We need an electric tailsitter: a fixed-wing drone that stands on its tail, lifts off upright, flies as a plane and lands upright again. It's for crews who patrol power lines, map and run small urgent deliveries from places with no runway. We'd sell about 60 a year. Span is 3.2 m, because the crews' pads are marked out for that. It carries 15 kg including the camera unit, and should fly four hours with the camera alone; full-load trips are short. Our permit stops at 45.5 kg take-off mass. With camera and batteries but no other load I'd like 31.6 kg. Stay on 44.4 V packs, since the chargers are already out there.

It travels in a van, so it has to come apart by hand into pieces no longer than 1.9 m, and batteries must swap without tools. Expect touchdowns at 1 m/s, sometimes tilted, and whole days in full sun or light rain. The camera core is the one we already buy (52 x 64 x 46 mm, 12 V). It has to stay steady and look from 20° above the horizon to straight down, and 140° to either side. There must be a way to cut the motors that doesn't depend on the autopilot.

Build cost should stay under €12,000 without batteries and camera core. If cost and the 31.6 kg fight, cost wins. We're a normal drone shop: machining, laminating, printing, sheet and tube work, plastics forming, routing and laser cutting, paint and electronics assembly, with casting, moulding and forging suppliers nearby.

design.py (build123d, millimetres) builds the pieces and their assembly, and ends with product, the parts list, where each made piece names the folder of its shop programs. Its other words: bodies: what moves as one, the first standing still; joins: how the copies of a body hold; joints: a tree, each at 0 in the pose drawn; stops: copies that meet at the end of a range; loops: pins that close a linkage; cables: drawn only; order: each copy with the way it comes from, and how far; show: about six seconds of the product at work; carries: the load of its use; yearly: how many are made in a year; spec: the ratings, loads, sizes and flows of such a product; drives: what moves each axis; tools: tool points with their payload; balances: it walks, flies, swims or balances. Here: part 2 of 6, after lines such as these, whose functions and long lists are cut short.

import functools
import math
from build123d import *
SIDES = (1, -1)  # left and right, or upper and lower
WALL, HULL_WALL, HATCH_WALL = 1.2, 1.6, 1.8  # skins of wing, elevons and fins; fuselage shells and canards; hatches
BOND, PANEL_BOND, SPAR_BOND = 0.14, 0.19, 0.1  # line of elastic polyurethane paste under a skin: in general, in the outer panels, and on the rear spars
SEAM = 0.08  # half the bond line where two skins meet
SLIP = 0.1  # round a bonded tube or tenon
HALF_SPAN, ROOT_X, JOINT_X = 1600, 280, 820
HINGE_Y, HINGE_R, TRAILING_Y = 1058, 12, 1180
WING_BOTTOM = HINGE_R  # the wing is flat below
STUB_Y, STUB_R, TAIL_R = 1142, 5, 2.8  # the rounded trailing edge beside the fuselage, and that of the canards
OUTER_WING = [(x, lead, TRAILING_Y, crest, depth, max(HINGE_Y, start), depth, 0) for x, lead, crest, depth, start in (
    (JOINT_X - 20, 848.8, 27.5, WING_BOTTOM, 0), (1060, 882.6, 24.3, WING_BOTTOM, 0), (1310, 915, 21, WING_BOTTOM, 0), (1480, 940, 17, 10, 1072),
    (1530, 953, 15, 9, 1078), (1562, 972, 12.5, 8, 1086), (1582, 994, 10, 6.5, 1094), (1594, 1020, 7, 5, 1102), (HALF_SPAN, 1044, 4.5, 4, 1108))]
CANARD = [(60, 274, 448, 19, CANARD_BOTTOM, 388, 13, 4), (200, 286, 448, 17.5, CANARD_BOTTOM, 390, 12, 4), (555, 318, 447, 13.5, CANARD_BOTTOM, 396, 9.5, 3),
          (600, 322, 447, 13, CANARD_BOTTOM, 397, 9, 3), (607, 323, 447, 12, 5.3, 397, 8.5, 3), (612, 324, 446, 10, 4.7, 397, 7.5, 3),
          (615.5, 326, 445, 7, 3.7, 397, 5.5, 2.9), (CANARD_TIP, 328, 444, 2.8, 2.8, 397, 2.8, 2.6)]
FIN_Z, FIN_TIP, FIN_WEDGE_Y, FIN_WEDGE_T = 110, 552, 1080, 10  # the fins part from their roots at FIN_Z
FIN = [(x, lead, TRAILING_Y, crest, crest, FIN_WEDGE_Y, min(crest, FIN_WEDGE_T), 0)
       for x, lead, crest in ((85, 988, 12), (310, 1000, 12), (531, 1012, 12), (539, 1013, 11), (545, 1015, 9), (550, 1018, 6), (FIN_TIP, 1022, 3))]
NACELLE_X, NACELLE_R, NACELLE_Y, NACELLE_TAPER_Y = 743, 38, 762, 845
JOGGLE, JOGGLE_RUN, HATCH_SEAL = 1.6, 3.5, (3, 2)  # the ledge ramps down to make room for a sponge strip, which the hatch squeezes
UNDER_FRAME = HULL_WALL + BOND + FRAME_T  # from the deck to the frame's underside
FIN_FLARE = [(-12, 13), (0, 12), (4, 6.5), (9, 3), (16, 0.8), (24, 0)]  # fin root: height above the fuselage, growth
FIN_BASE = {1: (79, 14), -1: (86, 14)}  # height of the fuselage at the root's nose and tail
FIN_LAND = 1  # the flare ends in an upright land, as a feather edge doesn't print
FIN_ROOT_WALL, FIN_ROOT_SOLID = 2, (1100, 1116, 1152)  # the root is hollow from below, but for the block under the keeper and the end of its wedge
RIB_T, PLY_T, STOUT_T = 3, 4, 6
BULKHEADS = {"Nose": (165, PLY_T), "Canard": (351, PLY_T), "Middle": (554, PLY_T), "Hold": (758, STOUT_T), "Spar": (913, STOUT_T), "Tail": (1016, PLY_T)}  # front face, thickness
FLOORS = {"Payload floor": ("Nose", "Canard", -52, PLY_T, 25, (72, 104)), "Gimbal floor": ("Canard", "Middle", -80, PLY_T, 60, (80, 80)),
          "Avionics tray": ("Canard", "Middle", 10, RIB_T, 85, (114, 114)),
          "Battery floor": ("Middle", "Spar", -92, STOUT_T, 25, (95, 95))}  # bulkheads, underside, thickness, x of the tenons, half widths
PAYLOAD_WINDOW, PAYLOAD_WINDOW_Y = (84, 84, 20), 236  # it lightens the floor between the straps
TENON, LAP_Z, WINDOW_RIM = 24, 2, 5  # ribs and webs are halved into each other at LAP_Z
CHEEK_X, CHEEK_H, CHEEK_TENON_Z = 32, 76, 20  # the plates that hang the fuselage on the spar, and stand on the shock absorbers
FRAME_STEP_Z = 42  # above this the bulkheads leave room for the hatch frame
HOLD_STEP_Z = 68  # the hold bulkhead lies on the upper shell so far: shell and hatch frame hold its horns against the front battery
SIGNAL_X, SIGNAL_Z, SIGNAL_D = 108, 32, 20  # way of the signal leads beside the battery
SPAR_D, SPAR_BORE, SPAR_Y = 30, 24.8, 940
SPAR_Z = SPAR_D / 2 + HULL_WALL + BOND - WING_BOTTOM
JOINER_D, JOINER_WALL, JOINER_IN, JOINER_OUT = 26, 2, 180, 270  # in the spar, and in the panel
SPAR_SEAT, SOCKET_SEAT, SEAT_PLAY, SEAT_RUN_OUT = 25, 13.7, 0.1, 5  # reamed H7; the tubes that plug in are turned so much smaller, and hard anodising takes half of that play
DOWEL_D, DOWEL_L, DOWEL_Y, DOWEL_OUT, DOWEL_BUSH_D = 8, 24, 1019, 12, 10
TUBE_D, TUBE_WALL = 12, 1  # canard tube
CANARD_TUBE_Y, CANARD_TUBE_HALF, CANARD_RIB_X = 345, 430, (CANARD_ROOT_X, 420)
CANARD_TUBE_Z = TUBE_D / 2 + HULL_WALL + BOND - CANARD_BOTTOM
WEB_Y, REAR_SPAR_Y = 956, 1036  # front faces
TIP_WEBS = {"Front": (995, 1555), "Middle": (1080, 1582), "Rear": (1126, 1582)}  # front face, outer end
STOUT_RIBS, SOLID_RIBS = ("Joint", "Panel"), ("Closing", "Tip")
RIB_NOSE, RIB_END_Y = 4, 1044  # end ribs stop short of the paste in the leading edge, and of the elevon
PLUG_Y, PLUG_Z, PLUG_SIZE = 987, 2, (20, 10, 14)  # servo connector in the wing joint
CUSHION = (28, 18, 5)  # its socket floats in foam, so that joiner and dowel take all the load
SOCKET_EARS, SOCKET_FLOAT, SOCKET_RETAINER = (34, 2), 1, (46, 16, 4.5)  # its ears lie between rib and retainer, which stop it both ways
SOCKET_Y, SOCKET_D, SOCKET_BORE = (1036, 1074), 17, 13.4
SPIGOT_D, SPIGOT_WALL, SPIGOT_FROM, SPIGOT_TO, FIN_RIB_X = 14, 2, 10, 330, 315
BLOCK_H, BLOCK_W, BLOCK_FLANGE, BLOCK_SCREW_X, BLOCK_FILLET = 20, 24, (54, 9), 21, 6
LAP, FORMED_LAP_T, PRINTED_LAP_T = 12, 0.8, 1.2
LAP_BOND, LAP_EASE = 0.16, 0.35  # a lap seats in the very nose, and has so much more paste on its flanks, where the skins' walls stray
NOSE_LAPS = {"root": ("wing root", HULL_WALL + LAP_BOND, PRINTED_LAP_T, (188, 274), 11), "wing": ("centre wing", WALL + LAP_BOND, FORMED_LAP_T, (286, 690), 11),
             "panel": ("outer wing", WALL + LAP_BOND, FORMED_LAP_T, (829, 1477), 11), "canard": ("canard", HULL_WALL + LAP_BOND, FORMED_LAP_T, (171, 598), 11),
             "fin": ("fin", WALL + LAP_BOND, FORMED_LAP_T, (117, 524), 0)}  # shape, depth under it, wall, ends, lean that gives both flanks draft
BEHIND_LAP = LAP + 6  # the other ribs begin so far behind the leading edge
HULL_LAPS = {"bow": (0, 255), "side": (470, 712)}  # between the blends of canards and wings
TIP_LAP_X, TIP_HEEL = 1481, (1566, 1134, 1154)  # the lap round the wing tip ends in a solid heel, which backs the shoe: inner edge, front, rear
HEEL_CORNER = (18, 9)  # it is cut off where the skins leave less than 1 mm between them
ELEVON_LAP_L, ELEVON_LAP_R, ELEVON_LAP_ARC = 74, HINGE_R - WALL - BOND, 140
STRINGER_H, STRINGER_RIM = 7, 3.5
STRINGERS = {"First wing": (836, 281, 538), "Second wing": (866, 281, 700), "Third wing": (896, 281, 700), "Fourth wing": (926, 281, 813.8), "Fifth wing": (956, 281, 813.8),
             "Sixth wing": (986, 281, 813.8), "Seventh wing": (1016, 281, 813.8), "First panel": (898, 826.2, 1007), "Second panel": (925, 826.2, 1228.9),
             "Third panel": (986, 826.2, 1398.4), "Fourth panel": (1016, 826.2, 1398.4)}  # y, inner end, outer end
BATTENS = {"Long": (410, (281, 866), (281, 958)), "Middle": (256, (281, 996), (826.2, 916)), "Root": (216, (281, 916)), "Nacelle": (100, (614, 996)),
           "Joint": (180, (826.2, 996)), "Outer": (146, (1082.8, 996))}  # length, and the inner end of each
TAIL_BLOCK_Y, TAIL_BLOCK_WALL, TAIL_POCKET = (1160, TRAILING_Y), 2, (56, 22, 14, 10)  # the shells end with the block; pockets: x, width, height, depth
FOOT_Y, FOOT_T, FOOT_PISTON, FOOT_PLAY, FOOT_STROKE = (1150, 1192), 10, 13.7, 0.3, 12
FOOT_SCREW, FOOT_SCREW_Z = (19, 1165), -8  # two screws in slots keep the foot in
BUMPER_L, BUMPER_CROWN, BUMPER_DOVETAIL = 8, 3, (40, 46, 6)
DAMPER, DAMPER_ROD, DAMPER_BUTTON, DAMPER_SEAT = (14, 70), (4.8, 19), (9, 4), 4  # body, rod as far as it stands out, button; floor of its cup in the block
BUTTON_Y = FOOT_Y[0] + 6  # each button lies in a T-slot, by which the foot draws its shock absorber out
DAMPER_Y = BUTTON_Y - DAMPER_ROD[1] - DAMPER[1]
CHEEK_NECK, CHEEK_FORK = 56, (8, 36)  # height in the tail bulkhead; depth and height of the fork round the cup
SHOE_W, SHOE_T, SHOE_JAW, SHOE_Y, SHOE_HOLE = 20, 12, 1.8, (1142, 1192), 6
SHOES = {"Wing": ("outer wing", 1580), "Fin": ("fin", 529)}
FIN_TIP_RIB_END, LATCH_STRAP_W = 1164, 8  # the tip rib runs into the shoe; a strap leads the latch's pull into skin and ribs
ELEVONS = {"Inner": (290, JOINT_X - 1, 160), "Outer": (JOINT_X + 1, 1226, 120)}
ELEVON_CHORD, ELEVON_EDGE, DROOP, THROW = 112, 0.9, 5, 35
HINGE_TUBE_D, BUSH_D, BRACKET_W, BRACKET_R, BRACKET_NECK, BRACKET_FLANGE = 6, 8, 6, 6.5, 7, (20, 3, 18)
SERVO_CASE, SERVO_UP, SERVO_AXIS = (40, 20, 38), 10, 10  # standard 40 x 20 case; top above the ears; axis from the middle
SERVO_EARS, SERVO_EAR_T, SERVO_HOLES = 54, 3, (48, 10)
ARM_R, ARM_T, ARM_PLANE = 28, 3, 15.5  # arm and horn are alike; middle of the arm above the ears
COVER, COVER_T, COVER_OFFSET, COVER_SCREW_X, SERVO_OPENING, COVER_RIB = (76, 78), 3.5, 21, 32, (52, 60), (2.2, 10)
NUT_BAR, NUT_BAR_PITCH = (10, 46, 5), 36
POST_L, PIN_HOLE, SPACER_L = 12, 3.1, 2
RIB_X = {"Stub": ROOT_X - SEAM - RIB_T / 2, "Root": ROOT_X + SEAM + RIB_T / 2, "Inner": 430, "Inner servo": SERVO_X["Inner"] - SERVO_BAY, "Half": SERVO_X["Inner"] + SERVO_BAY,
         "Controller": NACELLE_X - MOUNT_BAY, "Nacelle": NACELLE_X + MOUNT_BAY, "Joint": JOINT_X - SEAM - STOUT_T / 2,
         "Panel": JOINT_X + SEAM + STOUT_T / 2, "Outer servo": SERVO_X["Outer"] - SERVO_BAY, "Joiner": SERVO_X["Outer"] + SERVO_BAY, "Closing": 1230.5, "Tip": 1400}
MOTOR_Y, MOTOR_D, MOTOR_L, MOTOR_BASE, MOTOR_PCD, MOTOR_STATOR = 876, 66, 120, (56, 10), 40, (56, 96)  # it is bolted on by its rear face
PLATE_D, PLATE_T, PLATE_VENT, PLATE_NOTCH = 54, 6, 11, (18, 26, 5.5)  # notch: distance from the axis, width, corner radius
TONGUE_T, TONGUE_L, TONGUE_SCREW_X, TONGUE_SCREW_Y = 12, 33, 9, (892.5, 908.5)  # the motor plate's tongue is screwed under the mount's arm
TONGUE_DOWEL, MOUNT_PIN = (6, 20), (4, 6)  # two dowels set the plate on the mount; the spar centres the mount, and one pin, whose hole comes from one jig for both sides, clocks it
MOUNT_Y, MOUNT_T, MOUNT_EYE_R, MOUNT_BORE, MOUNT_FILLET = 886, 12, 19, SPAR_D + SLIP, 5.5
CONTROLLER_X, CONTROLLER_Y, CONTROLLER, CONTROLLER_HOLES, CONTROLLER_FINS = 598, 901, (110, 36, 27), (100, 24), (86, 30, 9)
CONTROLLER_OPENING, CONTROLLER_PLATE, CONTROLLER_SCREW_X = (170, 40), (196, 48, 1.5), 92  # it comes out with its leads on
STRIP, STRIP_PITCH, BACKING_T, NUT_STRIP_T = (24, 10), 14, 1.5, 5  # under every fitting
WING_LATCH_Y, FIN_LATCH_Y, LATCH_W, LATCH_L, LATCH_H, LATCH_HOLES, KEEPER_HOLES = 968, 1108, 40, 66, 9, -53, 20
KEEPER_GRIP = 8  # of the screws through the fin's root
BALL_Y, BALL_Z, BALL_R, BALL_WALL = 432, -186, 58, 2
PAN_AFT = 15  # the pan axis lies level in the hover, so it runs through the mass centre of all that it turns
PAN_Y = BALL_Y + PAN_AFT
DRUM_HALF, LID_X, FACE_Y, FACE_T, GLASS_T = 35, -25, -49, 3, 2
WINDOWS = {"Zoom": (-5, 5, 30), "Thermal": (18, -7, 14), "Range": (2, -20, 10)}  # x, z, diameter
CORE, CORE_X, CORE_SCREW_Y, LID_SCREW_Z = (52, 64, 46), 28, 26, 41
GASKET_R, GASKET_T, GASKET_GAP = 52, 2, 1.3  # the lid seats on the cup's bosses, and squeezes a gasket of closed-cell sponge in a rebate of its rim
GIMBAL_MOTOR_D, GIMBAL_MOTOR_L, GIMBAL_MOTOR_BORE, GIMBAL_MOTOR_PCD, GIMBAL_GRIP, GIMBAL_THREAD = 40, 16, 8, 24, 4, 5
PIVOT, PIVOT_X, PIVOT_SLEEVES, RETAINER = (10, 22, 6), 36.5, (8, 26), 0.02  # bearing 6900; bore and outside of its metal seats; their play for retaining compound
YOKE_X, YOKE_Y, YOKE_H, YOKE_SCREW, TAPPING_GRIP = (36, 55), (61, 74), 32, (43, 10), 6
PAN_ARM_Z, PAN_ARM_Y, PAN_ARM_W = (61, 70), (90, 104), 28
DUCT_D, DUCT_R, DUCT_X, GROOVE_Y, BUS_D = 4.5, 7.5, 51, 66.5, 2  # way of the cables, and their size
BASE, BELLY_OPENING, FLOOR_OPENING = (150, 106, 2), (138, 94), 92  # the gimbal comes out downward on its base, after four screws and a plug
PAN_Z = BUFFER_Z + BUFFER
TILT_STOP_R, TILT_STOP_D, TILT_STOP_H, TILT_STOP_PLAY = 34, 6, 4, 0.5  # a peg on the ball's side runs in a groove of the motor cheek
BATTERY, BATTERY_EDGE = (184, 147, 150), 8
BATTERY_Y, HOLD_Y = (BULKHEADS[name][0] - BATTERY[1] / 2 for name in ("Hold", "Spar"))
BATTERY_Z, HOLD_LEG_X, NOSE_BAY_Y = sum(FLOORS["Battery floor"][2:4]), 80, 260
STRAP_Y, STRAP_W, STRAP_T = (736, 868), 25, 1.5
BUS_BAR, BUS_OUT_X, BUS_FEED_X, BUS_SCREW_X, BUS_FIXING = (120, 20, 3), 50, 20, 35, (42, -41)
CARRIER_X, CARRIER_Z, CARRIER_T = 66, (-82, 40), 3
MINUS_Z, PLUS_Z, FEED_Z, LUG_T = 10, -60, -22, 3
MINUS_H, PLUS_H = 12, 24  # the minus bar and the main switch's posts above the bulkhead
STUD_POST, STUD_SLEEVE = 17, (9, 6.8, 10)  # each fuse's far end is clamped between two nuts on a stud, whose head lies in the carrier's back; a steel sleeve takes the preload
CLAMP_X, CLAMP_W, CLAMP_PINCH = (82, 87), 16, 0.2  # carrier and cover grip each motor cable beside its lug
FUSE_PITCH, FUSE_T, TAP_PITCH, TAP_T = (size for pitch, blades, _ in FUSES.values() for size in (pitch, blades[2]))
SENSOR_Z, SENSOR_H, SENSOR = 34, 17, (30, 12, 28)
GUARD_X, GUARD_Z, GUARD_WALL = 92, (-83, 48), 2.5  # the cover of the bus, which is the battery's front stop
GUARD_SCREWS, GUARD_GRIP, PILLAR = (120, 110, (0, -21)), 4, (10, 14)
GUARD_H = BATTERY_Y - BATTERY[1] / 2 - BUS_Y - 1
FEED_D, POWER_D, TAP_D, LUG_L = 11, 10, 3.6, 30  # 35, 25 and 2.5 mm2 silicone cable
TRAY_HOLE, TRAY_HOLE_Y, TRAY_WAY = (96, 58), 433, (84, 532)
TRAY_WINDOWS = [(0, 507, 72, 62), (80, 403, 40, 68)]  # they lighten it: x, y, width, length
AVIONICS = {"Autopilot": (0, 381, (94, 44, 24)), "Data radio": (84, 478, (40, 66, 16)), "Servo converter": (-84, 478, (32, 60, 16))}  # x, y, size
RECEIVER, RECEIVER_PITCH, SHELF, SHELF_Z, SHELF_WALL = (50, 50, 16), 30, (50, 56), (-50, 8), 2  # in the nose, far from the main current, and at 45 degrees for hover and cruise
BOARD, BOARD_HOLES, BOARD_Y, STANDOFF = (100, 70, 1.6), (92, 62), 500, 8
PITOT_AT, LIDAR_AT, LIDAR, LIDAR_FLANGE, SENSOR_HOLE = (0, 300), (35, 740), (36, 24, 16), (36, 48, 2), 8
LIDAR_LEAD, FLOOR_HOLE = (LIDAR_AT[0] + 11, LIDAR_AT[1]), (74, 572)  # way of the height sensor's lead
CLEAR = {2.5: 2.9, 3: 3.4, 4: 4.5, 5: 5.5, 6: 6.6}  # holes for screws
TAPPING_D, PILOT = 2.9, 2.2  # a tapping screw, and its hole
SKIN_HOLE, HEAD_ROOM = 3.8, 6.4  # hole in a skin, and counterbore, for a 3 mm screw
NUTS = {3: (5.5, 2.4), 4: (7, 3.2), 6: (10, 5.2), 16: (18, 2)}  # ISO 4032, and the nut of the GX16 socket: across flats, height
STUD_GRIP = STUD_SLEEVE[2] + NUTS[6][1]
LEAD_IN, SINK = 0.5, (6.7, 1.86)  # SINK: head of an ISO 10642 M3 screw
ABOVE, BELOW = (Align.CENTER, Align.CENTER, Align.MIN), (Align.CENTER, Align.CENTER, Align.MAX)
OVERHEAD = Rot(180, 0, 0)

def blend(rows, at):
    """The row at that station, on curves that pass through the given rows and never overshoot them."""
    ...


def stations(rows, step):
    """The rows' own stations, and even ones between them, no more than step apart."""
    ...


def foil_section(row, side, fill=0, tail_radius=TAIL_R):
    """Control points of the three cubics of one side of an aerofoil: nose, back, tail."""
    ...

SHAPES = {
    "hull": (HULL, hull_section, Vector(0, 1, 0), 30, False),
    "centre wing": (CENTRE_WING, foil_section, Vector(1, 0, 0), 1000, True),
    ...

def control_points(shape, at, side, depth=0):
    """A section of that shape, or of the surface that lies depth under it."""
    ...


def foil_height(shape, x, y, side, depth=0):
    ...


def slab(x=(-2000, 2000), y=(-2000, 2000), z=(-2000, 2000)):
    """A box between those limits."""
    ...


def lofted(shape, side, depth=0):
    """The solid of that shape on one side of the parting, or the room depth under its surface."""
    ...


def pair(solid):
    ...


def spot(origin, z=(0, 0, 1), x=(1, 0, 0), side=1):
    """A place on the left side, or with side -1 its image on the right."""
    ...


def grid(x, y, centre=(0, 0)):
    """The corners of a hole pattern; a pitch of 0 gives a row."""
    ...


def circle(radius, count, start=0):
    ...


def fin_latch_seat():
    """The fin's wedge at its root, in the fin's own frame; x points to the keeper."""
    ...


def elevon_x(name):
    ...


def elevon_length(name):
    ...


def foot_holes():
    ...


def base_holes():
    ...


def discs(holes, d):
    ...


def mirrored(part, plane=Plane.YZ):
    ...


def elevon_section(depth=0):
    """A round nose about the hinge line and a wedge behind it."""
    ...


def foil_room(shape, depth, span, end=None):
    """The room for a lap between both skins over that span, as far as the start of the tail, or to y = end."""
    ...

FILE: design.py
@functools.cache
def make_left_tip_lap():
    depth, span, (heel_x, heel_y, end) = WALL + LAP_BOND, (TIP_LAP_X, HALF_SPAN), TIP_HEEL
    edge = [row[:2] for row in OUTER_WING[2:]]
    with BuildSketch() as opening:
        Polygon(*edge, (HALF_SPAN, 2 * TRAILING_Y), (edge[0][0], 2 * TRAILING_Y), align=None)
        offset(amount=-LAP - depth, kind=Kind.INTERSECTION)
        add(band((heel_x, HALF_SPAN), (heel_y, 2 * TRAILING_Y)), mode=Mode.SUBTRACT)
        with Locations((HALF_SPAN, end)):
            Polygon((0, -HEEL_CORNER[1]), (0, HEEL_CORNER[1]), (-2 * HEEL_CORNER[0], HEEL_CORNER[1]), align=None)
    with BuildPart() as lap:
        add(foil_room("outer wing", depth, span, end) & slab(x=(TIP_LAP_X, HALF_SPAN - depth - LAP_EASE)))
        add(foil_room("outer wing", depth + PRINTED_LAP_T, (TIP_LAP_X, HALF_SPAN - 2 * LAP)) & slab(y=(0, HINGE_Y)), mode=Mode.SUBTRACT)
        extrude(opening.sketch, amount=50, both=True, mode=Mode.SUBTRACT)
    return lap.part


def make_right_tip_lap():
    return mirrored(make_left_tip_lap())


@functools.cache
def make_elevon_lap():
    """It is rolled up from the plane z = 0, about an axis along x."""
    with BuildPart() as lap:
        with BuildSketch(Plane.XZ):
            Rectangle(ELEVON_LAP_L, FORMED_LAP_T, align=(Align.CENTER, Align.MIN))
        revolve(axis=Axis((0, 0, ELEVON_LAP_R), (1, 0, 0)), revolution_arc=ELEVON_LAP_ARC)
    return lap.part


# ---- Plywood frame

def inside(shape, at, across, wall=WALL, bond=BOND):
    """The room between both skins at that station; across picks the sketch's x from a point."""
    with BuildSketch() as room:
        for side in SIDES:
            points = [(across(p), p.Z) for p in control_points(shape, at, side, wall + bond)]
            with BuildSketch() as half:
                with BuildLine():
                    for k in (0, 3, 6):
                        Bezier(*points[k:k + 4])
                    Polyline(points[9], (points[9][0], -side * 5), (points[0][0], -side * 5), points[0])
                make_face()
                add(band(z=(0, side * 500)), mode=Mode.INTERSECT)
    return room.sketch


def band(y=(-2000, 2000), z=(-500, 500)):
    """A rectangle between those limits."""
    return Face(Wire.make_polygon([(min(y), min(z)), (max(y), min(z)), (max(y), max(z)), (min(y), max(z))]))


def plate(outline, thickness):
    with BuildPart() as cut:
        extrude(outline, amount=thickness / 2, both=True)
    return cut.part


def bulkhead(name, windows):
    """Windows: x, z, width, height, corner radius."""
    y, t = BULKHEADS[name]
    narrow = y if y < BATTERY_Y else y + t
    step = HOLD_STEP_Z if name == "Hold" else FRAME_STEP_Z
    with BuildSketch() as outline:
        add(inside("hull", narrow, lambda p: p.X, HULL_WALL))
        if name in ("Canard", "Middle", "Hold", "Spar"):
            add(band(z=(step, 500)), mode=Mode.SUBTRACT)
        if name in ("Middle", "Hold", "Spar"):
            add(inside("hull", narrow, lambda p: p.X, UNDER_FRAME + JOGGLE * (name != "Middle"), PANEL_BOND) & band(z=(step - 1, 500)))
            add(discs(grid(2 * SIGNAL_X, 0, (0, SIGNAL_Z)), SIGNAL_D), mode=Mode.SUBTRACT)
        if any(front < y < rear for front, rear in HULL_LAPS.values()):
            add(band(z=(-LAP - SLIP, LAP + SLIP)) - inside("hull", narrow, lambda p: p.X, HULL_WALL + BOND + PRINTED_LAP_T, SLIP), mode=Mode.SUBTRACT)
        if name == "Hold":  # it is halved into the floor, and open above for the range battery's leads
            add(band((-HOLD_LEG_X - SLIP, HOLD_LEG_X + SLIP), (-500, BATTERY_Z + SLIP)), mode=Mode.SUBTRACT)
            add(band((-BATTERY[0] / 2, BATTERY[0] / 2), (BATTERY_Z + BATTERY[2], 500)), mode=Mode.SUBTRACT)
        for front, rear, z, thick, x, _ in FLOORS.values():
            if name in (front, rear):
                with Locations(*grid(2 * x, 0, (0, z + thick / 2))):
                    Rectangle(TENON + 2 * SLIP, thick + 3 * SLIP, mode=Mode.SUBTRACT)
        if name == "Spar":
            with Locations(*grid(2 * CHEEK_X, 2 * CHEEK_TENON_Z)):
                Rectangle(STOUT_T + 2 * SLIP, TENON + 2 * SLIP, mode=Mode.SUBTRACT)
        if name == "Middle":
            add(discs(grid(2 * BUS_FIXING[0], 0, (0, BUS_FIXING[1])), CLEAR[4]), mode=Mode.SUBTRACT)
        if name == "Tail":
            add(discs(grid(2 * BLOCK_SCREW_X, 0), CLEAR[5]), mode=Mode.SUBTRACT)
            with Locations(*grid(2 * CHEEK_X, 0)):
                Rectangle(STOUT_T + 2 * SLIP, CHEEK_NECK + 2 * SLIP, mode=Mode.SUBTRACT)
        for x, z, width, height, radius in windows:
            with Locations(*grid(2 * x, 0, (0, z))):
                RectangleRounded(width, height, radius, mode=Mode.SUBTRACT)
    return plate(outline.sketch, t)


def make_nose_bulkhead():
    return bulkhead("Nose", [(0, 25, 176, 114, 46)])


def make_canard_bulkhead():
    return bulkhead("Canard", [(0, -25, 190, 30, 12), (0, 54, 210, 60, 15)])


def make_middle_bulkhead():
    return bulkhead("Middle", [(0, 66, 130, 32, 12), (92, -32, 40, 60, 12)])


def make_hold_bulkhead():
    return bulkhead("Hold", [(0, -11, 136, 102, 30), (135, -8, 50, 50, 8)])


def make_spar_bulkhead():
    return bulkhead("Spar", [(0, 0, 34, 110, 14), (65, 0, 36, 110, 14)])


def make_tail_bulkhead():
    return bulkhead("Tail", [(72, 0, 50, 70, 20)])


def floor_outline(name):
    front, rear, _, _, x, (w0, w1) = FLOORS[name]
    y0, y1 = sum(BULKHEADS[front]), BULKHEADS[rear][0]
    with BuildSketch() as outline:
        Polygon((-w0, y0), (w0, y0), (w1, y1), (-w1, y1), align=None)
        for side in SIDES:
            add(band((side * (x - TENON / 2), side * (x + TENON / 2)), (BULKHEADS[front][0], sum(BULKHEADS[rear]))))
    return outline.sketch


def make_payload_floor():
    with BuildSketch() as outline:
        add(floor_outline("Payload floor"))
        with Locations(*grid(124, 80, (0, NOSE_BAY_Y))):
            SlotOverall(STRAP_W + 5, 5, rotation=90, mode=Mode.SUBTRACT)  # for the payload's straps
        add(discs([PITOT_AT], 2 * SENSOR_HOLE), mode=Mode.SUBTRACT)
        with Locations((0, PAYLOAD_WINDOW_Y)):
            RectangleRounded(*PAYLOAD_WINDOW, mode=Mode.SUBTRACT)
    return plate(outline.sketch, PLY_T)


def make_gimbal_floor():
    with BuildSketch() as outline:
        add(floor_outline("Gimbal floor"))
        with Locations((0, PAN_Y)):
            RectangleRounded(FLOOR_OPENING, FLOOR_OPENING, 10, mode=Mode.SUBTRACT)
        add(discs(base_holes(), CLEAR[3]), mode=Mode.SUBTRACT)
        with Locations(*grid(0, 140, (0, PAN_Y))):
            RectangleRounded(110, 26, 12, mode=Mode.SUBTRACT)
    return plate(outline.sketch, PLY_T)


def unit_holes():
    return [hole for name, (x, y, _) in AVIONICS.items() if name != "Autopilot" for hole in grid(0, NUT_BAR_PITCH, (x, y))]


def board_holes():
    return grid(*BOARD_HOLES, (0, BOARD_Y))


def make_avionics_tray():
    with BuildSketch() as outline:
        add(floor_outline("Avionics tray"))
        with Locations((0, TRAY_HOLE_Y)):
            RectangleRounded(*TRAY_HOLE, 16, mode=Mode.SUBTRACT)
        for x, y, width, length in TRAY_WINDOWS:
            with Locations(*grid(2 * x, 0, (0, y))):
                RectangleRounded(width, length, 12, mode=Mode.SUBTRACT)
        add(discs(grid(2 * TRAY_WAY[0], 0, (0, TRAY_WAY[1])), SENSOR_HOLE), mode=Mode.SUBTRACT)
        add(discs(unit_holes() + board_holes(), CLEAR[3]), mode=Mode.SUBTRACT)
    return plate(outline.sketch, RIB_T)


def make_battery_floor():
    with BuildSketch() as outline:
        add(floor_outline("Battery floor"))
        for y in STRAP_Y:
            with Locations(*grid(BATTERY[0] + 20, 0, (0, y))):
                Rectangle(20, STRAP_W + 1, mode=Mode.SUBTRACT)
        y, t = BULKHEADS["Hold"]
        for side in SIDES:
            add(band((side * HOLD_LEG_X, side * 500), (y - SLIP, y + t + SLIP)), mode=Mode.SUBTRACT)
        with Locations((0, BATTERY_Y - 20), (0, HOLD_Y - 10)):
            RectangleRounded(110, 90, 20, mode=Mode.SUBTRACT)
        add(discs([FLOOR_HOLE], SENSOR_HOLE), mode=Mode.SUBTRACT)
    return plate(outline.sketch, STOUT_T)


@functools.cache
def make_spar_cheek():
    """It runs through the tail bulkhead, so that a landing's blow goes straight to the spar and the batteries' bulkhead."""
    front, rear = BULKHEADS["Spar"], BULKHEADS["Tail"]
    seat, (deep, high), cup = DAMPER_Y - DAMPER_SEAT, CHEEK_FORK, FOOT_PISTON / 2 + FOOT_PLAY + TAIL_BLOCK_WALL + SLIP
    half = [(rear[0], CHEEK_NECK / 2), (sum(rear), CHEEK_NECK / 2), (seat + deep, high / 2), (seat + deep, cup), (seat, cup)]
    with BuildSketch() as outline:
        add(band((sum(front), rear[0]), (-CHEEK_H / 2, CHEEK_H / 2)))
        Polygon(*[(y, -z) for y, z in half], *half[::-1], align=None)
        for side in SIDES:
            add(band((front[0], sum(front)), (side * (CHEEK_TENON_Z - TENON / 2), side * (CHEEK_TENON_Z + TENON / 2))))
        add(discs([(SPAR_Y, SPAR_Z)], SPAR_D + 2 * SLIP), mode=Mode.SUBTRACT)
        add(discs([(PLUG_Y, 0)], 36), mode=Mode.SUBTRACT)
    return plate(outline.sketch, STOUT_T)


def saddle(y, z, d):
    """A notch by which a rib is set down over a tube."""
    with BuildSketch() as notch:
        with Locations((y, z - 40)):
            SlotCenterToCenter(80, d + 2 * SLIP, rotation=90)
    return notch.sketch


def lapped(shape, x):
    return any(shape == own and inner < x < outer for own, _, _, (inner, outer), _ in NOSE_LAPS.values())


@functools.cache
def canard_rib(x, thickness):
    with BuildSketch() as outline:
        add(inside("canard", x + thickness / 2, lambda p: p.Y, HULL_WALL))
        add(band((blend(CANARD, x)[1] + (BEHIND_LAP if lapped("canard", x) else 2 * RIB_NOSE), blend(CANARD, x)[2] - 3 * RIB_NOSE)), mode=Mode.INTERSECT)
        add(saddle(CANARD_TUBE_Y, CANARD_TUBE_Z, TUBE_D), mode=Mode.SUBTRACT)
    return plate(outline.sketch, thickness)


def make_inner_canard_rib():
    return canard_rib(CANARD_RIB_X[0], STOUT_T)


def make_outer_canard_rib():
    return canard_rib(CANARD_RIB_X[1], RIB_T)


def wing_shape(x):
    return "wing root" if x < ROOT_X else "centre wing" if x < JOINT_X else "outer wing"


def rib_thickness(name):
    return STOUT_T if name in STOUT_RIBS else RIB_T


def stringer_top(x, y):
    return min(foil_height(wing_shape(x), x, y + way * RIB_T / 2, 1, WALL + (PANEL_BOND if x > JOINT_X else BOND)) for way in SIDES)


def stringer_seats(rib):
    """Where stringers and battens cross that rib: y, the height of the skin, and its side."""
    x, half = RIB_X[rib], rib_thickness(rib) / 2
    return ([(y, stringer_top(x + half, y), 1) for y, inner, outer in STRINGERS.values() if inner - half < x < outer + half]
            + [(y, WALL + BOND - WING_BOTTOM, -1) for length, *ends in BATTENS.values() for inner, y in ends if inner - half < x < inner + length + half])


def rib_window(x, front, rear, seats):
    """A window that lightens a rib and passes the cables; it keeps a rim round each stringer."""
    rim = WALL + BOND + WINDOW_RIM
    with BuildSketch() as window:
        Polygon((front, rim - WING_BOTTOM), (rear, rim - WING_BOTTOM), *[(y, foil_height(wing_shape(x), x, y, 1) - rim) for y in (rear, front)], align=None)
        fillet(window.vertices(), 3)
        for y, z, _ in seats:
            add(discs([(y, z)], 2 * (STRINGER_H + STRINGER_RIM)), mode=Mode.SUBTRACT)
    return window.sketch


def lap_height(y):
    return LAP_Z if y < HINGE_Y else 0


def webs_through(rib):
    """Front face and thickness of each web that is halved into that rib."""
    tip = [(y, RIB_T) for y, _ in TIP_WEBS.values() if rib == "Tip" or rib == "Closing" and y < HINGE_Y]
    return [(REAR_SPAR_Y, PLY_T)] * (rib != "Stub") + [(WEB_Y, PLY_T)] * (RIB_X[rib] > JOINT_X) + tip

@functools.cache
def wing_rib(name):
    t = rib_thickness(name)
    x = RIB_X[name] + t / 2
    lead = blend(SHAPES[wing_shape(x)][0], x)[1]
    nose = {"Nacelle": MOUNT_Y, "Controller": MOTOR_Y + PLATE_T + TONGUE_L + RIB_NOSE}.get(name, lead + (BEHIND_LAP if lapped(wing_shape(x), x) else RIB_NOSE))
    window = max(lead + 6 * WINDOW_RIM, nose + 2 * WINDOW_RIM), SPAR_Y - SPAR_D / 2 - WINDOW_RIM
    seats = stringer_seats(name)
    with BuildSketch() as outline:
        add(inside(wing_shape(x), x, lambda p: p.Y, HULL_WALL if name == "Stub" else WALL, PANEL_BOND if x > JOINT_X or name == "Controller" else BOND))
        if name == "Stub":
            add(band((HINGE_Y, TRAILING_Y)) - inside("wing root", x, lambda p: p.Y, HULL_WALL, 3 * BOND), mode=Mode.SUBTRACT)  # the wall gathers in the tail
        end = STUB_Y - 2 * RIB_NOSE if name == "Stub" else TRAILING_Y - 7 * RIB_NOSE if name in SOLID_RIBS else RIB_END_Y
        add(band((nose, end)), mode=Mode.INTERSECT)
        for y, thick in webs_through(name):
            add(band((y - SLIP, y + thick + SLIP), (-50, lap_height(y) + SLIP)), mode=Mode.SUBTRACT)
        for y, z, side in seats:
            add(band((y - RIB_T / 2 - SLIP, y + RIB_T / 2 + SLIP), (z - side * (STRINGER_H + SLIP), side * 50)), mode=Mode.SUBTRACT)
        if x < JOINT_X:
            add(saddle(SPAR_Y, SPAR_Z, SPAR_D), mode=Mode.SUBTRACT)
        elif name not in SOLID_RIBS:
            add(discs([(SPAR_Y, SPAR_Z)], JOINER_D + 2 * SLIP), mode=Mode.SUBTRACT)
        if name in ("Joint", "Panel"):
            dowel, plug = (DOWEL_BUSH_D, CUSHION) if name == "Joint" else (DOWEL_D, PLUG_SIZE)
            add(discs([(DOWEL_Y, PLUG_Z)], dowel + 2 * SLIP), mode=Mode.SUBTRACT)
            with Locations((PLUG_Y, PLUG_Z)):
                Rectangle(plug[0] + 2 * SLIP, plug[1] + 2 * SLIP, mode=Mode.SUBTRACT)
        elif name not in SOLID_RIBS:
            if abs(x - CONTROLLER_X) < CONTROLLER_OPENING[0] / 2:
                with Locations((CONTROLLER_Y, -WING_BOTTOM)):
                    RectangleRounded(CONTROLLER_OPENING[1], 2 * (CONTROLLER[2] + 1), 3, mode=Mode.SUBTRACT)  # an arch over the controller
            elif window[1] - window[0] > 2 * WINDOW_RIM:
                add(rib_window(x, *window, seats), mode=Mode.SUBTRACT)
            front = WEB_Y + PLY_T if x > JOINT_X else SPAR_Y + SPAR_D / 2
            if name == "Nacelle":  # it lies under the latch's nut strip
                front = WING_LATCH_Y + STRIP[1] / 2 + 1
                add(band((2 * WING_LATCH_Y - front, front), (foil_height("centre wing", x, front, 1) - LATCH_H, 50)), mode=Mode.SUBTRACT)
            add(rib_window(x, front + WINDOW_RIM, REAR_SPAR_Y - 2 * WINDOW_RIM, seats), mode=Mode.SUBTRACT)
    return plate(outline.sketch, t)


def make_stub_rib():
    return wing_rib("Stub")


def make_root_rib():
    return wing_rib("Root")


def make_inner_rib():
    return wing_rib("Inner")


def make_inner_servo_rib():
    return wing_rib("Inner servo")


def make_half_rib():
    return wing_rib("Half")


def make_controller_rib():
    return wing_rib("Controller")


def make_nacelle_rib():
    return wing_rib("Nacelle")


def make_joint_rib():
    return wing_rib("Joint")


def make_panel_rib():
    return wing_rib("Panel")


def make_outer_servo_rib():
    return wing_rib("Outer servo")


def make_joiner_rib():
    return wing_rib("Joiner")


def make_closing_rib():
    return wing_rib("Closing")


def make_tip_rib():
    return wing_rib("Tip")


def bracket_x(name):
    return [elevon_x(name) + way * ELEVONS[name][2] for way in (-1, 1)]


@functools.cache
def web(y, first, last, thick=PLY_T, elevon=None):
    """A spanwise web from the first rib to the last, or to a station in the tip; behind the hinge line it butts on the first."""
    x0 = RIB_X[first] + (RIB_T / 2 + SLIP if y > HINGE_Y else -rib_thickness(first) / 2)
    x1 = RIB_X[last] + rib_thickness(last) / 2 if last in RIB_X else last
    marks, shape = stations([(x0,), *[row for row in OUTER_WING[3:] if row[0] < x1], (x1,)], 70), wing_shape(x1)
    bond = lambda x: SPAR_BOND if elevon and x < RIB_X["Closing"] else PANEL_BOND
    height = lambda x, side: side * min(foil_height(shape, x, face, side, WALL + bond(x)) for face in (y, y + thick))
    with BuildSketch() as outline:
        Polygon(*[(x, height(x, -1)) for x in marks], *[(x, height(x, 1)) for x in marks[::-1]], align=None)
        for name, x in RIB_X.items():
            if x0 < x < x1:
                half = rib_thickness(name) / 2 + SLIP
                add(band((x - half, x + half), (lap_height(y) - SLIP, 50)), mode=Mode.SUBTRACT)
        if elevon:
            with Locations(*[(x, 0) for x in bracket_x(elevon)]):
                Rectangle(BRACKET_W + 2 * SLIP, 2 * (BRACKET_R + SLIP), mode=Mode.SUBTRACT)
    return plate(outline.sketch, thick)


def make_centre_rear_spar():
    return web(REAR_SPAR_Y, "Root", "Joint", elevon="Inner")


def make_panel_rear_spar():
    return web(REAR_SPAR_Y, "Panel", TIP_WEBS["Rear"][1], elevon="Outer")


def make_panel_web():
    return web(WEB_Y, "Panel", "Tip")


def tip_web(name):
    y, end = TIP_WEBS[name]
    return web(y, "Closing", end, RIB_T)


def make_front_tip_web():
    return tip_web("Front")


def make_middle_tip_web():
    return tip_web("Middle")


def make_rear_tip_web():
    return tip_web("Rear")


@functools.cache
def stringer(name):
    y, inner, outer = STRINGERS[name]
    top = [(x, stringer_top(x, y)) for x in stations([(inner,), (outer,)], 70)]
    with BuildSketch() as outline:
        Polygon(*[(x, z - STRINGER_H) for x, z in top], *top[::-1], align=None)
    return plate(outline.sketch, RIB_T)


def make_first_wing_stringer():
    return stringer("First wing")


def make_second_wing_stringer():
    return stringer("Second wing")


def make_third_wing_stringer():
    return stringer("Third wing")


def make_fourth_wing_stringer():
    return stringer("Fourth wing")


def make_fifth_wing_stringer():
    return stringer("Fifth wing")


def make_sixth_wing_stringer():
    return stringer("Sixth wing")


def make_seventh_wing_stringer():
    return stringer("Seventh wing")


def make_first_panel_stringer():
    return stringer("First panel")


def make_second_panel_stringer():
    return stringer("Second panel")


def make_third_panel_stringer():
    return stringer("Third panel")


def make_fourth_panel_stringer():
    return stringer("Fourth panel")


@functools.cache
def batten(name):
    with BuildSketch() as outline:
        Rectangle(BATTENS[name][0], STRINGER_H, align=(Align.MIN, Align.CENTER))
    return plate(outline.sketch, RIB_T)


def make_long_batten():
    return batten("Long")


def make_middle_batten():
    return batten("Middle")


def make_root_batten():
    return batten("Root")


def make_nacelle_batten():
    return batten("Nacelle")


def make_joint_batten():
    return batten("Joint")


def make_outer_batten():
    return batten("Outer")


@functools.cache
def make_elevon_rib():
    with BuildSketch() as outline:
        add(elevon_section(WALL + BOND))
        add(band((-50, ELEVON_CHORD - 5 * RIB_NOSE)), mode=Mode.INTERSECT)
        Circle(HINGE_TUBE_D / 2 + SLIP, mode=Mode.SUBTRACT)
    return plate(outline.sketch, RIB_T)


@functools.cache
def fin_rib(x, thickness, end=TRAILING_Y - 6 * RIB_NOSE):
    with BuildSketch() as outline:
        add(inside("fin", x + thickness / 2, lambda p: p.Y))
        add(band((blend(FIN, x)[1] + (BEHIND_LAP if lapped("fin", x) else RIB_NOSE), end)), mode=Mode.INTERSECT)
        if x < SPIGOT_TO:
            add(discs([(y, 0) for y in SOCKET_Y], SPIGOT_D + 2 * SLIP), mode=Mode.SUBTRACT)
    return plate(outline.sketch, thickness)


def make_fin_root_rib():
    return fin_rib(FIN_Z + SEAM + PLY_T / 2, PLY_T)


def make_fin_rib():
    return fin_rib(FIN_RIB_X, RIB_T)


def make_fin_tip_rib():
    return fin_rib(SHOES["Fin"][1], PLY_T, FIN_TIP_RIB_END)


# ---- Tubes, each along z about its middle

def tube(d, bore, length):
    with BuildPart() as stock:
        Cylinder(d / 2, length)
        Hole(bore / 2)
    return stock.part


def plug_tube(d, wall, length, seat, engaged):
    """Its lower end is turned to plug into a reamed seat."""
    bore, fit, end, shoulder = d / 2 - wall, (seat - SEAT_PLAY) / 2, -length / 2, engaged + 1 - length / 2
    return turned((bore, end), (fit - LEAD_IN, end), (fit, end + LEAD_IN), (fit, shoulder), (d / 2, shoulder + SEAT_RUN_OUT), (d / 2, -end), (bore, -end))


def mount_pin_x():
    return [side * NACELLE_X for side in SIDES]


def make_spar():
    half = JOINT_X - SEAM
    with BuildPart() as spar:
        add(tube(SPAR_D, SPAR_BORE, 2 * half))
        for side in SIDES:
            extrude(Plane.XY.offset(side * half) * discs([(0, 0)], SPAR_SEAT), amount=-side * (JOINER_IN + SEAT_RUN_OUT), mode=Mode.SUBTRACT)
        extrude(Plane.XZ * discs([(0, x) for x in mount_pin_x()], MOUNT_PIN[0]), amount=-SPAR_D, mode=Mode.SUBTRACT)
    return spar.part


def make_joiner():
    return plug_tube(JOINER_D, JOINER_WALL, JOINER_IN + JOINER_OUT, SPAR_SEAT, JOINER_IN)


def make_canard_tube():
    return tube(TUBE_D, TUBE_D - 2 * TUBE_WALL, 2 * CANARD_TUBE_HALF)


def make_fin_spigot():
    return plug_tube(SPIGOT_D, SPIGOT_WALL, SPIGOT_TO - SPIGOT_FROM, SOCKET_SEAT, FIN_Z - SPIGOT_FROM)


def make_socket_tube():
    return tube(SOCKET_D, SOCKET_SEAT, 2 * (FIN_Z - SEAM))


def make_inner_hinge_tube():
    return tube(HINGE_TUBE_D, HINGE_TUBE_D - 2 * TUBE_WALL, elevon_length("Inner"))


def make_outer_hinge_tube():
    return tube(HINGE_TUBE_D, HINGE_TUBE_D - 2 * TUBE_WALL, elevon_length("Outer"))


# ---- Printed fittings

def fin_root_pockets():
    front, rear, end = FIN_ROOT_SOLID
    with BuildSketch() as pockets:
        add(inside("fin", FIN_Z, lambda p: p.Y, FIN_ROOT_WALL, BOND))
        add([band((front, rear)), band((end, 2 * TRAILING_Y))], mode=Mode.SUBTRACT)
        with Locations(*[(y, 0) for y in SOCKET_Y]):
            Rectangle(SOCKET_D + 2 * FIN_ROOT_WALL, 50, mode=Mode.SUBTRACT)
    return pockets.sketch


def fin_root(side):
    """The fairing between fuselage and fin, lying like the fin with its span along x."""
    nose, tail = FIN_BASE[side]
    lead = FIN[0][1]

    def section(height, growth, slope):
        row = blend(FIN, max(nose + height, FIN[0][0]))
        row = [0, row[1] - growth, row[2] + 4 * growth, row[3] + growth, row[4] + growth, row[5], row[6] + growth, 0]
        halves = [[Vector(nose + height + slope * (p.Y - lead), p.Y, p.Z * (0 < k < 9)) for k, p in enumerate(foil_section(row, way))] for way in SIDES]
        return Wire([Edge.make_bezier(*points[k:k + 4]) for points in (halves[0], halves[1][::-1]) for k in (0, 3, 6)])

    slope = (tail - nose) / (TRAILING_Y - lead)
    flare = [section(height, growth, slope) for height, growth in FIN_FLARE]
    with BuildPart() as root:
        add(Solid.make_loft(flare))
        add(Solid.make_loft([flare[-1], section(FIN_Z + 20 - nose, 0, 0)], True))
        add(slab(x=(0, FIN_Z - SEAM), y=(0, TRAILING_Y)), mode=Mode.INTERSECT)
        add(Pos(FIN_LAND, 0, 0) * Rot(0, side * 90, 0) * lofted("hull", side, -BOND), mode=Mode.SUBTRACT)
        sole = min(root.faces(), key=lambda face: face.normal_at().X)
        add(Solid.extrude(sole, (-FIN_LAND, 0, 0)))
        extrude(Plane.YZ * discs([(y, 0) for y in SOCKET_Y], SOCKET_D + 2 * SLIP), amount=FIN_Z, mode=Mode.SUBTRACT)
        extrude(Plane.YZ * fin_root_pockets(), amount=FIN_Z - FIN_ROOT_WALL, mode=Mode.SUBTRACT)
        with BuildSketch(keeper_nut_seat()):
            with Locations(*grid(STRIP_PITCH, 0)):
                RegularPolygon(NUTS[3][0] / 2 + 2 * SLIP, 6, major_radius=False)
        extrude(amount=20, mode=Mode.SUBTRACT)
        extrude(keeper_nut_seat() * discs(grid(STRIP_PITCH, 0), CLEAR[3]), amount=-20, mode=Mode.SUBTRACT)
    return root.part


def keeper_nut_seat():
    """Where the nuts bear that hold a keeper on the fin's root, in its far side."""
    return fin_latch_seat() * Pos(KEEPER_HOLES, 0, -KEEPER_GRIP) * OVERHEAD


def make_upper_fin_root():
    return fin_root(1)


def make_lower_fin_root():
    return fin_root(-1)


@functools.cache
def make_hinge_bracket():
    """About the hinge line; it is pushed through the rear spar from the front."""
    foot, neck = REAR_SPAR_Y - HINGE_Y, -HINGE_R - 1
    half = [(foot, BRACKET_R), (foot + PLY_T + 1, BRACKET_R), (neck, BRACKET_NECK / 2), (0, BRACKET_NECK / 2)]
    with BuildPart() as bracket:
        with BuildSketch(Plane.YZ):
            Polygon(*[(y, -z) for y, z in half], *half[::-1], align=None)
            Circle(BRACKET_R)
            Circle((BUSH_D + SLIP) / 2, mode=Mode.SUBTRACT)
        extrude(amount=BRACKET_W / 2, both=True)
        chamfer(bracket.edges().filter_by(GeomType.CIRCLE).filter_by(lambda e: abs(e.radius - BUSH_D / 2) < SLIP), 0.3)
        with Locations((0, foot - BRACKET_FLANGE[1] / 2, 0)):
            Box(*BRACKET_FLANGE)
    return bracket.part


@functools.cache
def make_servo_cover():
    """The servo lies on it, screwed to two posts; z = 0 is the wing's underside."""
    ears = ARM_PLANE - COVER_OFFSET
    with BuildPart() as cover:
        with BuildSketch():
            RectangleRounded(*COVER, 8)
            with Locations((-COVER_OFFSET, 0)):
                SlotOverall(SERVO_EARS, ARM_T + 1.6, rotation=90, mode=Mode.SUBTRACT)
            with Locations(*grid(2 * COVER_SCREW_X, NUT_BAR_PITCH)):
                Circle(CLEAR[3] / 2, mode=Mode.SUBTRACT)
        extrude(amount=-COVER_T)
        chamfer(cover.faces().sort_by(Axis.Z)[0].outer_wire().edges(), 2)
        for way in SIDES:
            edge = SERVO_OPENING[1] / 2 - 0.5
            add(slab((3 - SERVO_OPENING[0] / 2, SERVO_OPENING[0] / 2 - 3), (way * (edge - COVER_RIB[0]), way * edge), (0, COVER_RIB[1])))
            add(slab((ears, ears + POST_L), (way * (SERVO_CASE[0] / 2 + 2 * SLIP), way * edge), (0, SERVO_CASE[1])))
        with BuildSketch(Plane.YZ.offset(ears)):
            with Locations(*grid(*SERVO_HOLES, (0, SERVO_CASE[1] / 2))):
                Circle(PILOT / 2)
        extrude(amount=POST_L, mode=Mode.SUBTRACT)
    return cover.part


def shoe_hole():
    return (SHOE_Y[1] - TRAILING_Y) / 2, 0


@functools.cache
def shoe(name):
    """It clasps a trailing edge, which lies at the origin, and its hole gives it stroke."""
    (shape, x), (front, rear) = SHOES[name], (y - TRAILING_Y for y in SHOE_Y)
    mouth, floor = (foil_height(shape, x, TRAILING_Y + y, 1) for y in (front, 0))
    half = [(0, floor), (front, mouth), (front, mouth + SHOE_JAW), (0, SHOE_T / 2), (rear, SHOE_T / 2)]
    with BuildSketch() as outline:
        Polygon(*[(y, -z) for y, z in half], *half[::-1], align=None)
        fillet(outline.vertices().group_by(Axis.X)[-1], SHOE_T / 3)
        add(discs([shoe_hole()], SHOE_HOLE), mode=Mode.SUBTRACT)
    return plate(outline.sketch, SHOE_W)


def make_wing_shoe():
    return shoe("Wing")


def make_fin_shoe():
    return shoe("Fin")


def athwart(y):
    """The plane across the fuselage at y; extrude goes ahead from it."""
    return Plane.XZ.offset(-y)


def foot_section(grow=0):
    """A bar with a piston at each end."""
    with BuildSketch() as section:
        Rectangle(2 * CHEEK_X, FOOT_T + 2 * grow)
        add(discs(grid(2 * CHEEK_X, 0), FOOT_PISTON + 2 * grow))
    return section.sketch


def make_tail_block():
    """It fills the end of the fuselage and guides the foot; its two cups hold the shock absorbers, which come out aft."""
    (front, rear), (x, width, high, deep) = TAIL_BLOCK_Y, TAIL_POCKET
    floor, bore, cups = FOOT_Y[0] - FOOT_STROKE, FOOT_PISTON + 2 * FOOT_PLAY, grid(2 * CHEEK_X, 0)
    with BuildPart() as block:
        for side in SIDES:
            add(lofted("hull", side, HULL_WALL + BOND) & slab(y=TAIL_BLOCK_Y))
        add(pair(slab((x - width / 2, x + width / 2), (front, front + deep), (-high / 2, high / 2))), mode=Mode.SUBTRACT)
        extrude(athwart(front) * foot_section(FOOT_PLAY + TAIL_BLOCK_WALL), amount=front - floor + DAMPER_SEAT)
        extrude(athwart(floor) * discs(cups, bore + 2 * TAIL_BLOCK_WALL), amount=floor - DAMPER_Y + DAMPER_SEAT)
        extrude(athwart(rear) * foot_section(FOOT_PLAY), amount=rear - floor, mode=Mode.SUBTRACT)
        extrude(athwart(floor) * discs(cups, bore), amount=floor - DAMPER_Y, mode=Mode.SUBTRACT)
        extrude(Plane.XY.offset(FOOT_SCREW_Z) * discs(foot_holes(), HEAD_ROOM), amount=-20, mode=Mode.SUBTRACT)
        extrude(Plane.XY.offset(FOOT_SCREW_Z) * discs(foot_holes(), PILOT), amount=21, mode=Mode.SUBTRACT)
    return block.part


def dovetail(grow=0):
    neck, root, deep = BUMPER_DOVETAIL
    half = [(neck / 2 + grow, 0), (root / 2 + grow, -deep - grow)]
    with BuildSketch() as outline:
        Polygon(*half, *[(-x, y) for x, y in half[::-1]], align=None)
    return outline.sketch


def make_tail_foot():
    """Drawn right out, with the ends of its slots on the screws."""
    (front, rear), (x, y), play = FOOT_Y, FOOT_SCREW, (CLEAR[3] - TAPPING_D) / 2
    with BuildPart() as foot:
        extrude(athwart(rear) * foot_section(), amount=rear - front)
        chamfer(foot.faces().sort_by(Axis.Y)[0].edges().filter_by(GeomType.CIRCLE), LEAD_IN)
        with BuildSketch():
            with Locations(*grid(2 * x, 0, (0, y - TAPPING_D / 2))):
                RectangleRounded(CLEAR[3], TAPPING_D + FOOT_STROKE + 2 * play, TAPPING_D / 2, align=(Align.CENTER, Align.MIN))
            add(Pos(0, rear) * dovetail(SLIP))
        extrude(amount=FOOT_PISTON, both=True, mode=Mode.SUBTRACT)
        for d, deep in ((DAMPER_BUTTON[0], DAMPER_BUTTON[1] + 2 * SLIP), (DAMPER_ROD[0], BUTTON_Y - front)):
            with BuildSketch(athwart(BUTTON_Y)):
                with Locations(*grid(2 * CHEEK_X + FOOT_PISTON, 0)):
                    SlotCenterToCenter(FOOT_PISTON, d + 2 * FOOT_PLAY)
            extrude(amount=deep, mode=Mode.SUBTRACT)
    return foot.part


def make_tail_bumper():
    """The foot's sole; it bears on y = 0, and is crowned so that it touches down between the shock absorbers."""
    half, side = CHEEK_X + FOOT_PISTON / 2 - 2, BUMPER_L - BUMPER_CROWN
    with BuildSketch() as outline:
        with BuildLine():
            Polyline((-half, side), (-half, 0), (half, 0), (half, side))
            ThreePointArc((half, side), (0, BUMPER_L), (-half, side))
        make_face()
        add(dovetail())
    return plate(outline.sketch, FOOT_T)


def make_socket_retainer():
    """It is bonded on the rib at z = 0, over the ears of the joint's socket."""
    room = 2 * SOCKET_FLOAT
    with BuildPart() as retainer:
        Box(*SOCKET_RETAINER, align=ABOVE)
        Box(SOCKET_EARS[0] + room, PLUG_SIZE[1] + room, SOCKET_EARS[1] + 2 * SLIP, align=ABOVE, mode=Mode.SUBTRACT)
        Box(PLUG_SIZE[0] + room, PLUG_SIZE[1] + room, SOCKET_RETAINER[2], align=ABOVE, mode=Mode.SUBTRACT)
    return retainer.part


def shelf_seat():
    """The middle of the sloping face that carries the satellite receiver."""
    return Pos(0, BULKHEADS["Nose"][0], SHELF_Z[1]) * Rot(45, 0, 0) * Pos(0, -SHELF[1] / 2)


def make_receiver_shelf():
    """A hollow wedge on the front of the nose bulkhead."""
    back, tip = BULKHEADS["Nose"][0], (shelf_seat() * Pos(0, -SHELF[1] / 2)).position
    with BuildPart() as shelf:
        with BuildSketch(Plane.YZ):
            wedge = Polygon((back, SHELF_Z[0]), (back, SHELF_Z[1]), (tip.Y, tip.Z), align=None)
            offset(wedge, -SHELF_WALL, mode=Mode.SUBTRACT)
        extrude(amount=SHELF[0] / 2, both=True)
    return shelf.part


def bus_studs():
    """The bolts of the bus, as x, z, height of the seat: the minus bar's two outputs and its feed, the far ends of both fuses
    and of the board's fuse, and the main switch's inlet and outlet."""
    minus = [(x, MINUS_Z, MINUS_H) for x in (BUS_OUT_X, -BUS_OUT_X, -BUS_FEED_X)]
    fused = [(FUSE_PITCH, PLUS_Z, PLUS_H), (-FUSE_PITCH, PLUS_Z, PLUS_H + FUSE_T), (BUS_FEED_X + TAP_PITCH, FEED_Z, PLUS_H + LUG_T)]
    return minus + fused + [(BUS_FEED_X, FEED_Z, PLUS_H), (0, PLUS_Z, PLUS_H)]


def motor_lugs():
    """Each motor cable's stud, what lies under its lug, and the side to which it leaves."""
    return [(0, BUS_BAR[2], 1), (1, BUS_BAR[2], -1), (3, FUSE_T, 1), (4, FUSE_T, -1)]


def cable_jaws(base, way):
    """One half of the clamp on each motor cable, from that height toward the cable."""
    with BuildPart() as jaws:
        for stud, under, side in motor_lugs():
            _, z, h = bus_studs()[stud]
            middle = h + under + POWER_D / 2 + 1.5
            add(slab([side * x for x in CLAMP_X], (z - CLAMP_W / 2, z + CLAMP_W / 2), (base, middle - way * CLAMP_PINCH)))
            extrude(Plane.YZ * discs([(z, middle)], POWER_D - CLAMP_PINCH), amount=side * GUARD_X, mode=Mode.SUBTRACT)
    return jaws.part


def make_bus_carrier():
    flats, nut = NUTS[6]
    with BuildPart() as carrier:
        with BuildSketch():
            add(band((-CARRIER_X, CARRIER_X), CARRIER_Z))
            for z in (MINUS_Z, PLUS_Z):
                add(band((-CLAMP_X[1], CLAMP_X[1]), (z - CLAMP_W / 2, z + CLAMP_W / 2)))
            add(discs(grid(2 * BUS_FIXING[0], 0, (0, BUS_FIXING[1])), CLEAR[4]), mode=Mode.SUBTRACT)
            with Locations((0, BUS_FIXING[1])):
                RectangleRounded(46, 46, 6, mode=Mode.SUBTRACT)
        extrude(amount=CARRIER_T)
        with Locations((0, MINUS_Z, 0)):
            Box(BUS_BAR[0], flats + 6, MINUS_H, align=ABOVE)
            with Locations(*grid(2 * BUS_SCREW_X, 0)):
                Cylinder(PILOT / 2, 2 * MINUS_H, mode=Mode.SUBTRACT)
        for x, z, h in bus_studs()[3:6]:
            with Locations((x, z, 0)):
                Cylinder(STUD_POST / 2, h - nut, align=ABOVE)
                Hole(STUD_SLEEVE[0] / 2 + SLIP)
            with BuildSketch(Plane((x, z, 0))):
                RegularPolygon(flats / 2 + SLIP, 6, major_radius=False)
            extrude(amount=h - STUD_GRIP, mode=Mode.SUBTRACT)
        add(cable_jaws(0, 1))
        with Locations(*grid(*GUARD_SCREWS)):
            Cylinder(PILLAR[0] / 2, PILLAR[1], align=ABOVE)
            Hole(PILOT / 2)
        with Locations((BUS_FEED_X, SENSOR_Z, 0)):
            Box(SENSOR[0], SENSOR[1], SENSOR_H, align=ABOVE)
        for x, z, h in bus_studs()[:3]:
            with BuildSketch(Plane((x, z, h))):
                RegularPolygon(flats / 2 + SLIP, 6, major_radius=False)
            extrude(amount=-nut, mode=Mode.SUBTRACT)
            with Locations((x, z, h)):
                Cylinder(CLEAR[6] / 2, h - 1.3, align=BELOW, mode=Mode.SUBTRACT)
    return carrier.part


def make_bus_cover():
    """Roof, sides and back over all bare metal; its rim stands on the bulkhead at z = 0, and its notches slip over the cables."""
    (low, high), inner = GUARD_Z, GUARD_X - GUARD_WALL
    with BuildPart() as cover:
        add(slab((-GUARD_X, GUARD_X), GUARD_Z, (0, GUARD_H)))
        add(slab((-inner, inner), (low, high - GUARD_WALL), (0, GUARD_H - GUARD_WALL)), mode=Mode.SUBTRACT)
        with BuildSketch(Plane.XY.offset(PILLAR[1])):
            add(discs(grid(*GUARD_SCREWS), PILLAR[0]))
        extrude(amount=GUARD_H - PILLAR[1])
        add(cable_jaws(GUARD_H, -1))
        add(screw_ways(Pos(0, 0, PILLAR[1] + GUARD_GRIP), grid(*GUARD_SCREWS)), mode=Mode.SUBTRACT)
        with BuildSketch(Plane.XZ.offset(-high)):
            for x, h, width in ((BUS_FEED_X, PLUS_H + 7, FEED_D + 3), (-BUS_FEED_X, MINUS_H + 10, FEED_D + 3), (BUS_OUT_X, MINUS_H + 9, TAP_D + 3), (BUS_FEED_X + 11, SENSOR_H + 4, 12)):
                with Locations((x, 0)):
                    SlotCenterToCenter(2 * h, width, rotation=90)
        extrude(amount=GUARD_WALL, mode=Mode.SUBTRACT)
        with BuildSketch(Plane.YZ.offset(inner), Plane.YZ.offset(-GUARD_X)):
            for z, h in ((MINUS_Z, MINUS_H + 12), (PLUS_Z, PLUS_H + 14)):
                with Locations((z, 0)):
                    SlotCenterToCenter(2 * h, POWER_D + 5, rotation=90)
        extrude(amount=GUARD_WALL, mode=Mode.SUBTRACT)
    return cover.part


# ---- Gimbal, all about the middle of the ball

def motor_holes():
    return circle(GIMBAL_MOTOR_PCD / 2, 4, 45)


def screw_ways(seat, holes, d=CLEAR[3]):
    """Holes and counterbores for screws whose heads bear on the seat."""
    return [seat * Pos(x, y) * way for x, y in holes for way in (Solid.make_cylinder(HEAD_ROOM / 2, 50), Solid.make_cylinder(d / 2, 8, Plane((0, 0, -8))))]


def gimbal_seats():
    """Where the heads of the gimbal's screws bear."""
    stator = DRUM_HALF + GIMBAL_MOTOR_L
    return {"tilt rotor": spot((DRUM_HALF - GIMBAL_GRIP, 0, 0), (-1, 0, 0), (0, 1, 0)), "tilt stator": spot((stator + GIMBAL_GRIP, 0, 0), (1, 0, 0), (0, 1, 0)),
            "core": spot((CORE_X + GIMBAL_GRIP, 0, 0), (1, 0, 0), (0, 1, 0)), "lid": spot((LID_X - TAPPING_GRIP, 0, 0), (-1, 0, 0), (0, 1, 0)),
            "yoke": spot((0, YOKE_Y[0] + TAPPING_GRIP, 0), (0, 1, 0)), "roll rotor": spot((0, YOKE_Y[1] - GIMBAL_GRIP, 0), (0, -1, 0)),
            "roll stator": spot((0, PAN_ARM_Y[0] + GIMBAL_GRIP, 0), (0, 1, 0)), "pan rotor": spot((0, PAN_AFT, PAN_Z - GIMBAL_MOTOR_L - BALL_Z - GIMBAL_GRIP), (0, 0, -1))}


def yoke_holes():
    return grid(2 * YOKE_SCREW[0], 2 * YOKE_SCREW[1])

def drum(x0, x1):
    return Solid.make_sphere(BALL_R, Plane.YZ) & slab((x0, x1), (FACE_Y, 100))


def stop_peg(seat, d, high):
    with BuildPart() as peg:
        Cylinder(d / 2, high, align=ABOVE)
        chamfer(peg.edges().sort_by(Axis.Z)[-1], LEAD_IN)
    return seat * peg.part


def make_ball_cup():
    seats = gimbal_seats()
    with BuildPart() as cup:
        add(drum(LID_X, DRUM_HALF))
        add(Solid.make_sphere(BALL_R - BALL_WALL, Plane.YZ) & slab((-100, CORE_X), (FACE_Y + FACE_T, 100)), mode=Mode.SUBTRACT)
        with BuildSketch(Plane.YZ.offset(LID_X)):
            with Locations(*grid(0, 2 * LID_SCREW_Z)):
                Circle(4.5)
        extrude(amount=CORE_X - LID_X)
        extrude(Plane.YZ.offset(LID_X) * discs(grid(0, 2 * LID_SCREW_Z), PILOT), amount=12, mode=Mode.SUBTRACT)
        extrude(Plane.YZ.offset(CORE_X) * discs([(0, 0)], GIMBAL_MOTOR_BORE), amount=20, mode=Mode.SUBTRACT)
        for x, z, d in WINDOWS.values():
            extrude(Plane.XZ.offset(-FACE_Y) * discs([(x, z)], d + 2 * SLIP), amount=-GLASS_T, mode=Mode.SUBTRACT)
            extrude(Plane.XZ.offset(-FACE_Y) * discs([(x, z)], d - 3), amount=-FACE_T, mode=Mode.SUBTRACT)
        add(screw_ways(seats["tilt rotor"], motor_holes()), mode=Mode.SUBTRACT)
        add(screw_ways(seats["core"], grid(2 * CORE_SCREW_Y, 0)), mode=Mode.SUBTRACT)
        add(stop_peg(spot((DRUM_HALF, 0, TILT_STOP_R), (1, 0, 0), (0, 1, 0)), TILT_STOP_D, TILT_STOP_H))
    return cup.part


def pilot_radius():
    return math.sqrt((BALL_R - BALL_WALL) ** 2 - LID_X ** 2) - 2 * SLIP


def lid_shoulder():
    with BuildSketch() as shoulder:
        Circle(pilot_radius())
        add(band((FACE_Y + FACE_T, 100)), mode=Mode.INTERSECT)
    return shoulder.sketch


def make_ball_gasket():
    with BuildSketch() as outline:
        Circle(GASKET_R)
        add(band((FACE_Y, 100)), mode=Mode.INTERSECT)
        add(lid_shoulder(), mode=Mode.SUBTRACT)
    return plate(outline.sketch, GASKET_T)


def make_ball_lid():
    rim = pilot_radius()
    with BuildPart() as lid:
        add(drum(-DRUM_HALF, LID_X - GASKET_GAP))
        extrude(Plane.YZ.offset(LID_X) * lid_shoulder(), amount=-GASKET_GAP)
        extrude(Plane.YZ.offset(LID_X) * discs([(0, 0)], 68), amount=-7, mode=Mode.SUBTRACT)
        with BuildSketch(Plane.YZ.offset(LID_X)):
            Circle(rim)
            Circle(rim - BALL_WALL, mode=Mode.SUBTRACT)
            add(band((FACE_Y + 2 * FACE_T, 100)), mode=Mode.INTERSECT)
        extrude(amount=2)  # pilot
        extrude(Plane.YZ.offset(-DRUM_HALF) * discs([(0, 0)], PIVOT[0] + 3), amount=DRUM_HALF - PIVOT_X)
        extrude(Plane.YZ.offset(-PIVOT_X) * discs([(0, 0)], PIVOT_SLEEVES[0] - 2 * SLIP), amount=-PIVOT[2])
        chamfer(lid.edges().group_by(Axis.X)[0], 0.5)
        extrude(Plane.YZ * discs([(0, 0)], DUCT_D), amount=-100, mode=Mode.SUBTRACT)
        add(screw_ways(gimbal_seats()["lid"], grid(0, 2 * LID_SCREW_Z)), mode=Mode.SUBTRACT)
    return lid.part


def duct(*corners):
    with BuildPart() as way:
        with BuildLine() as path:
            FilletPolyline(*corners, radius=DUCT_R)
        with BuildSketch(Plane(corners[0], z_dir=Vector(corners[1]) - corners[0])):
            Circle(DUCT_D / 2)
        sweep(path=path.line)
    return way.part
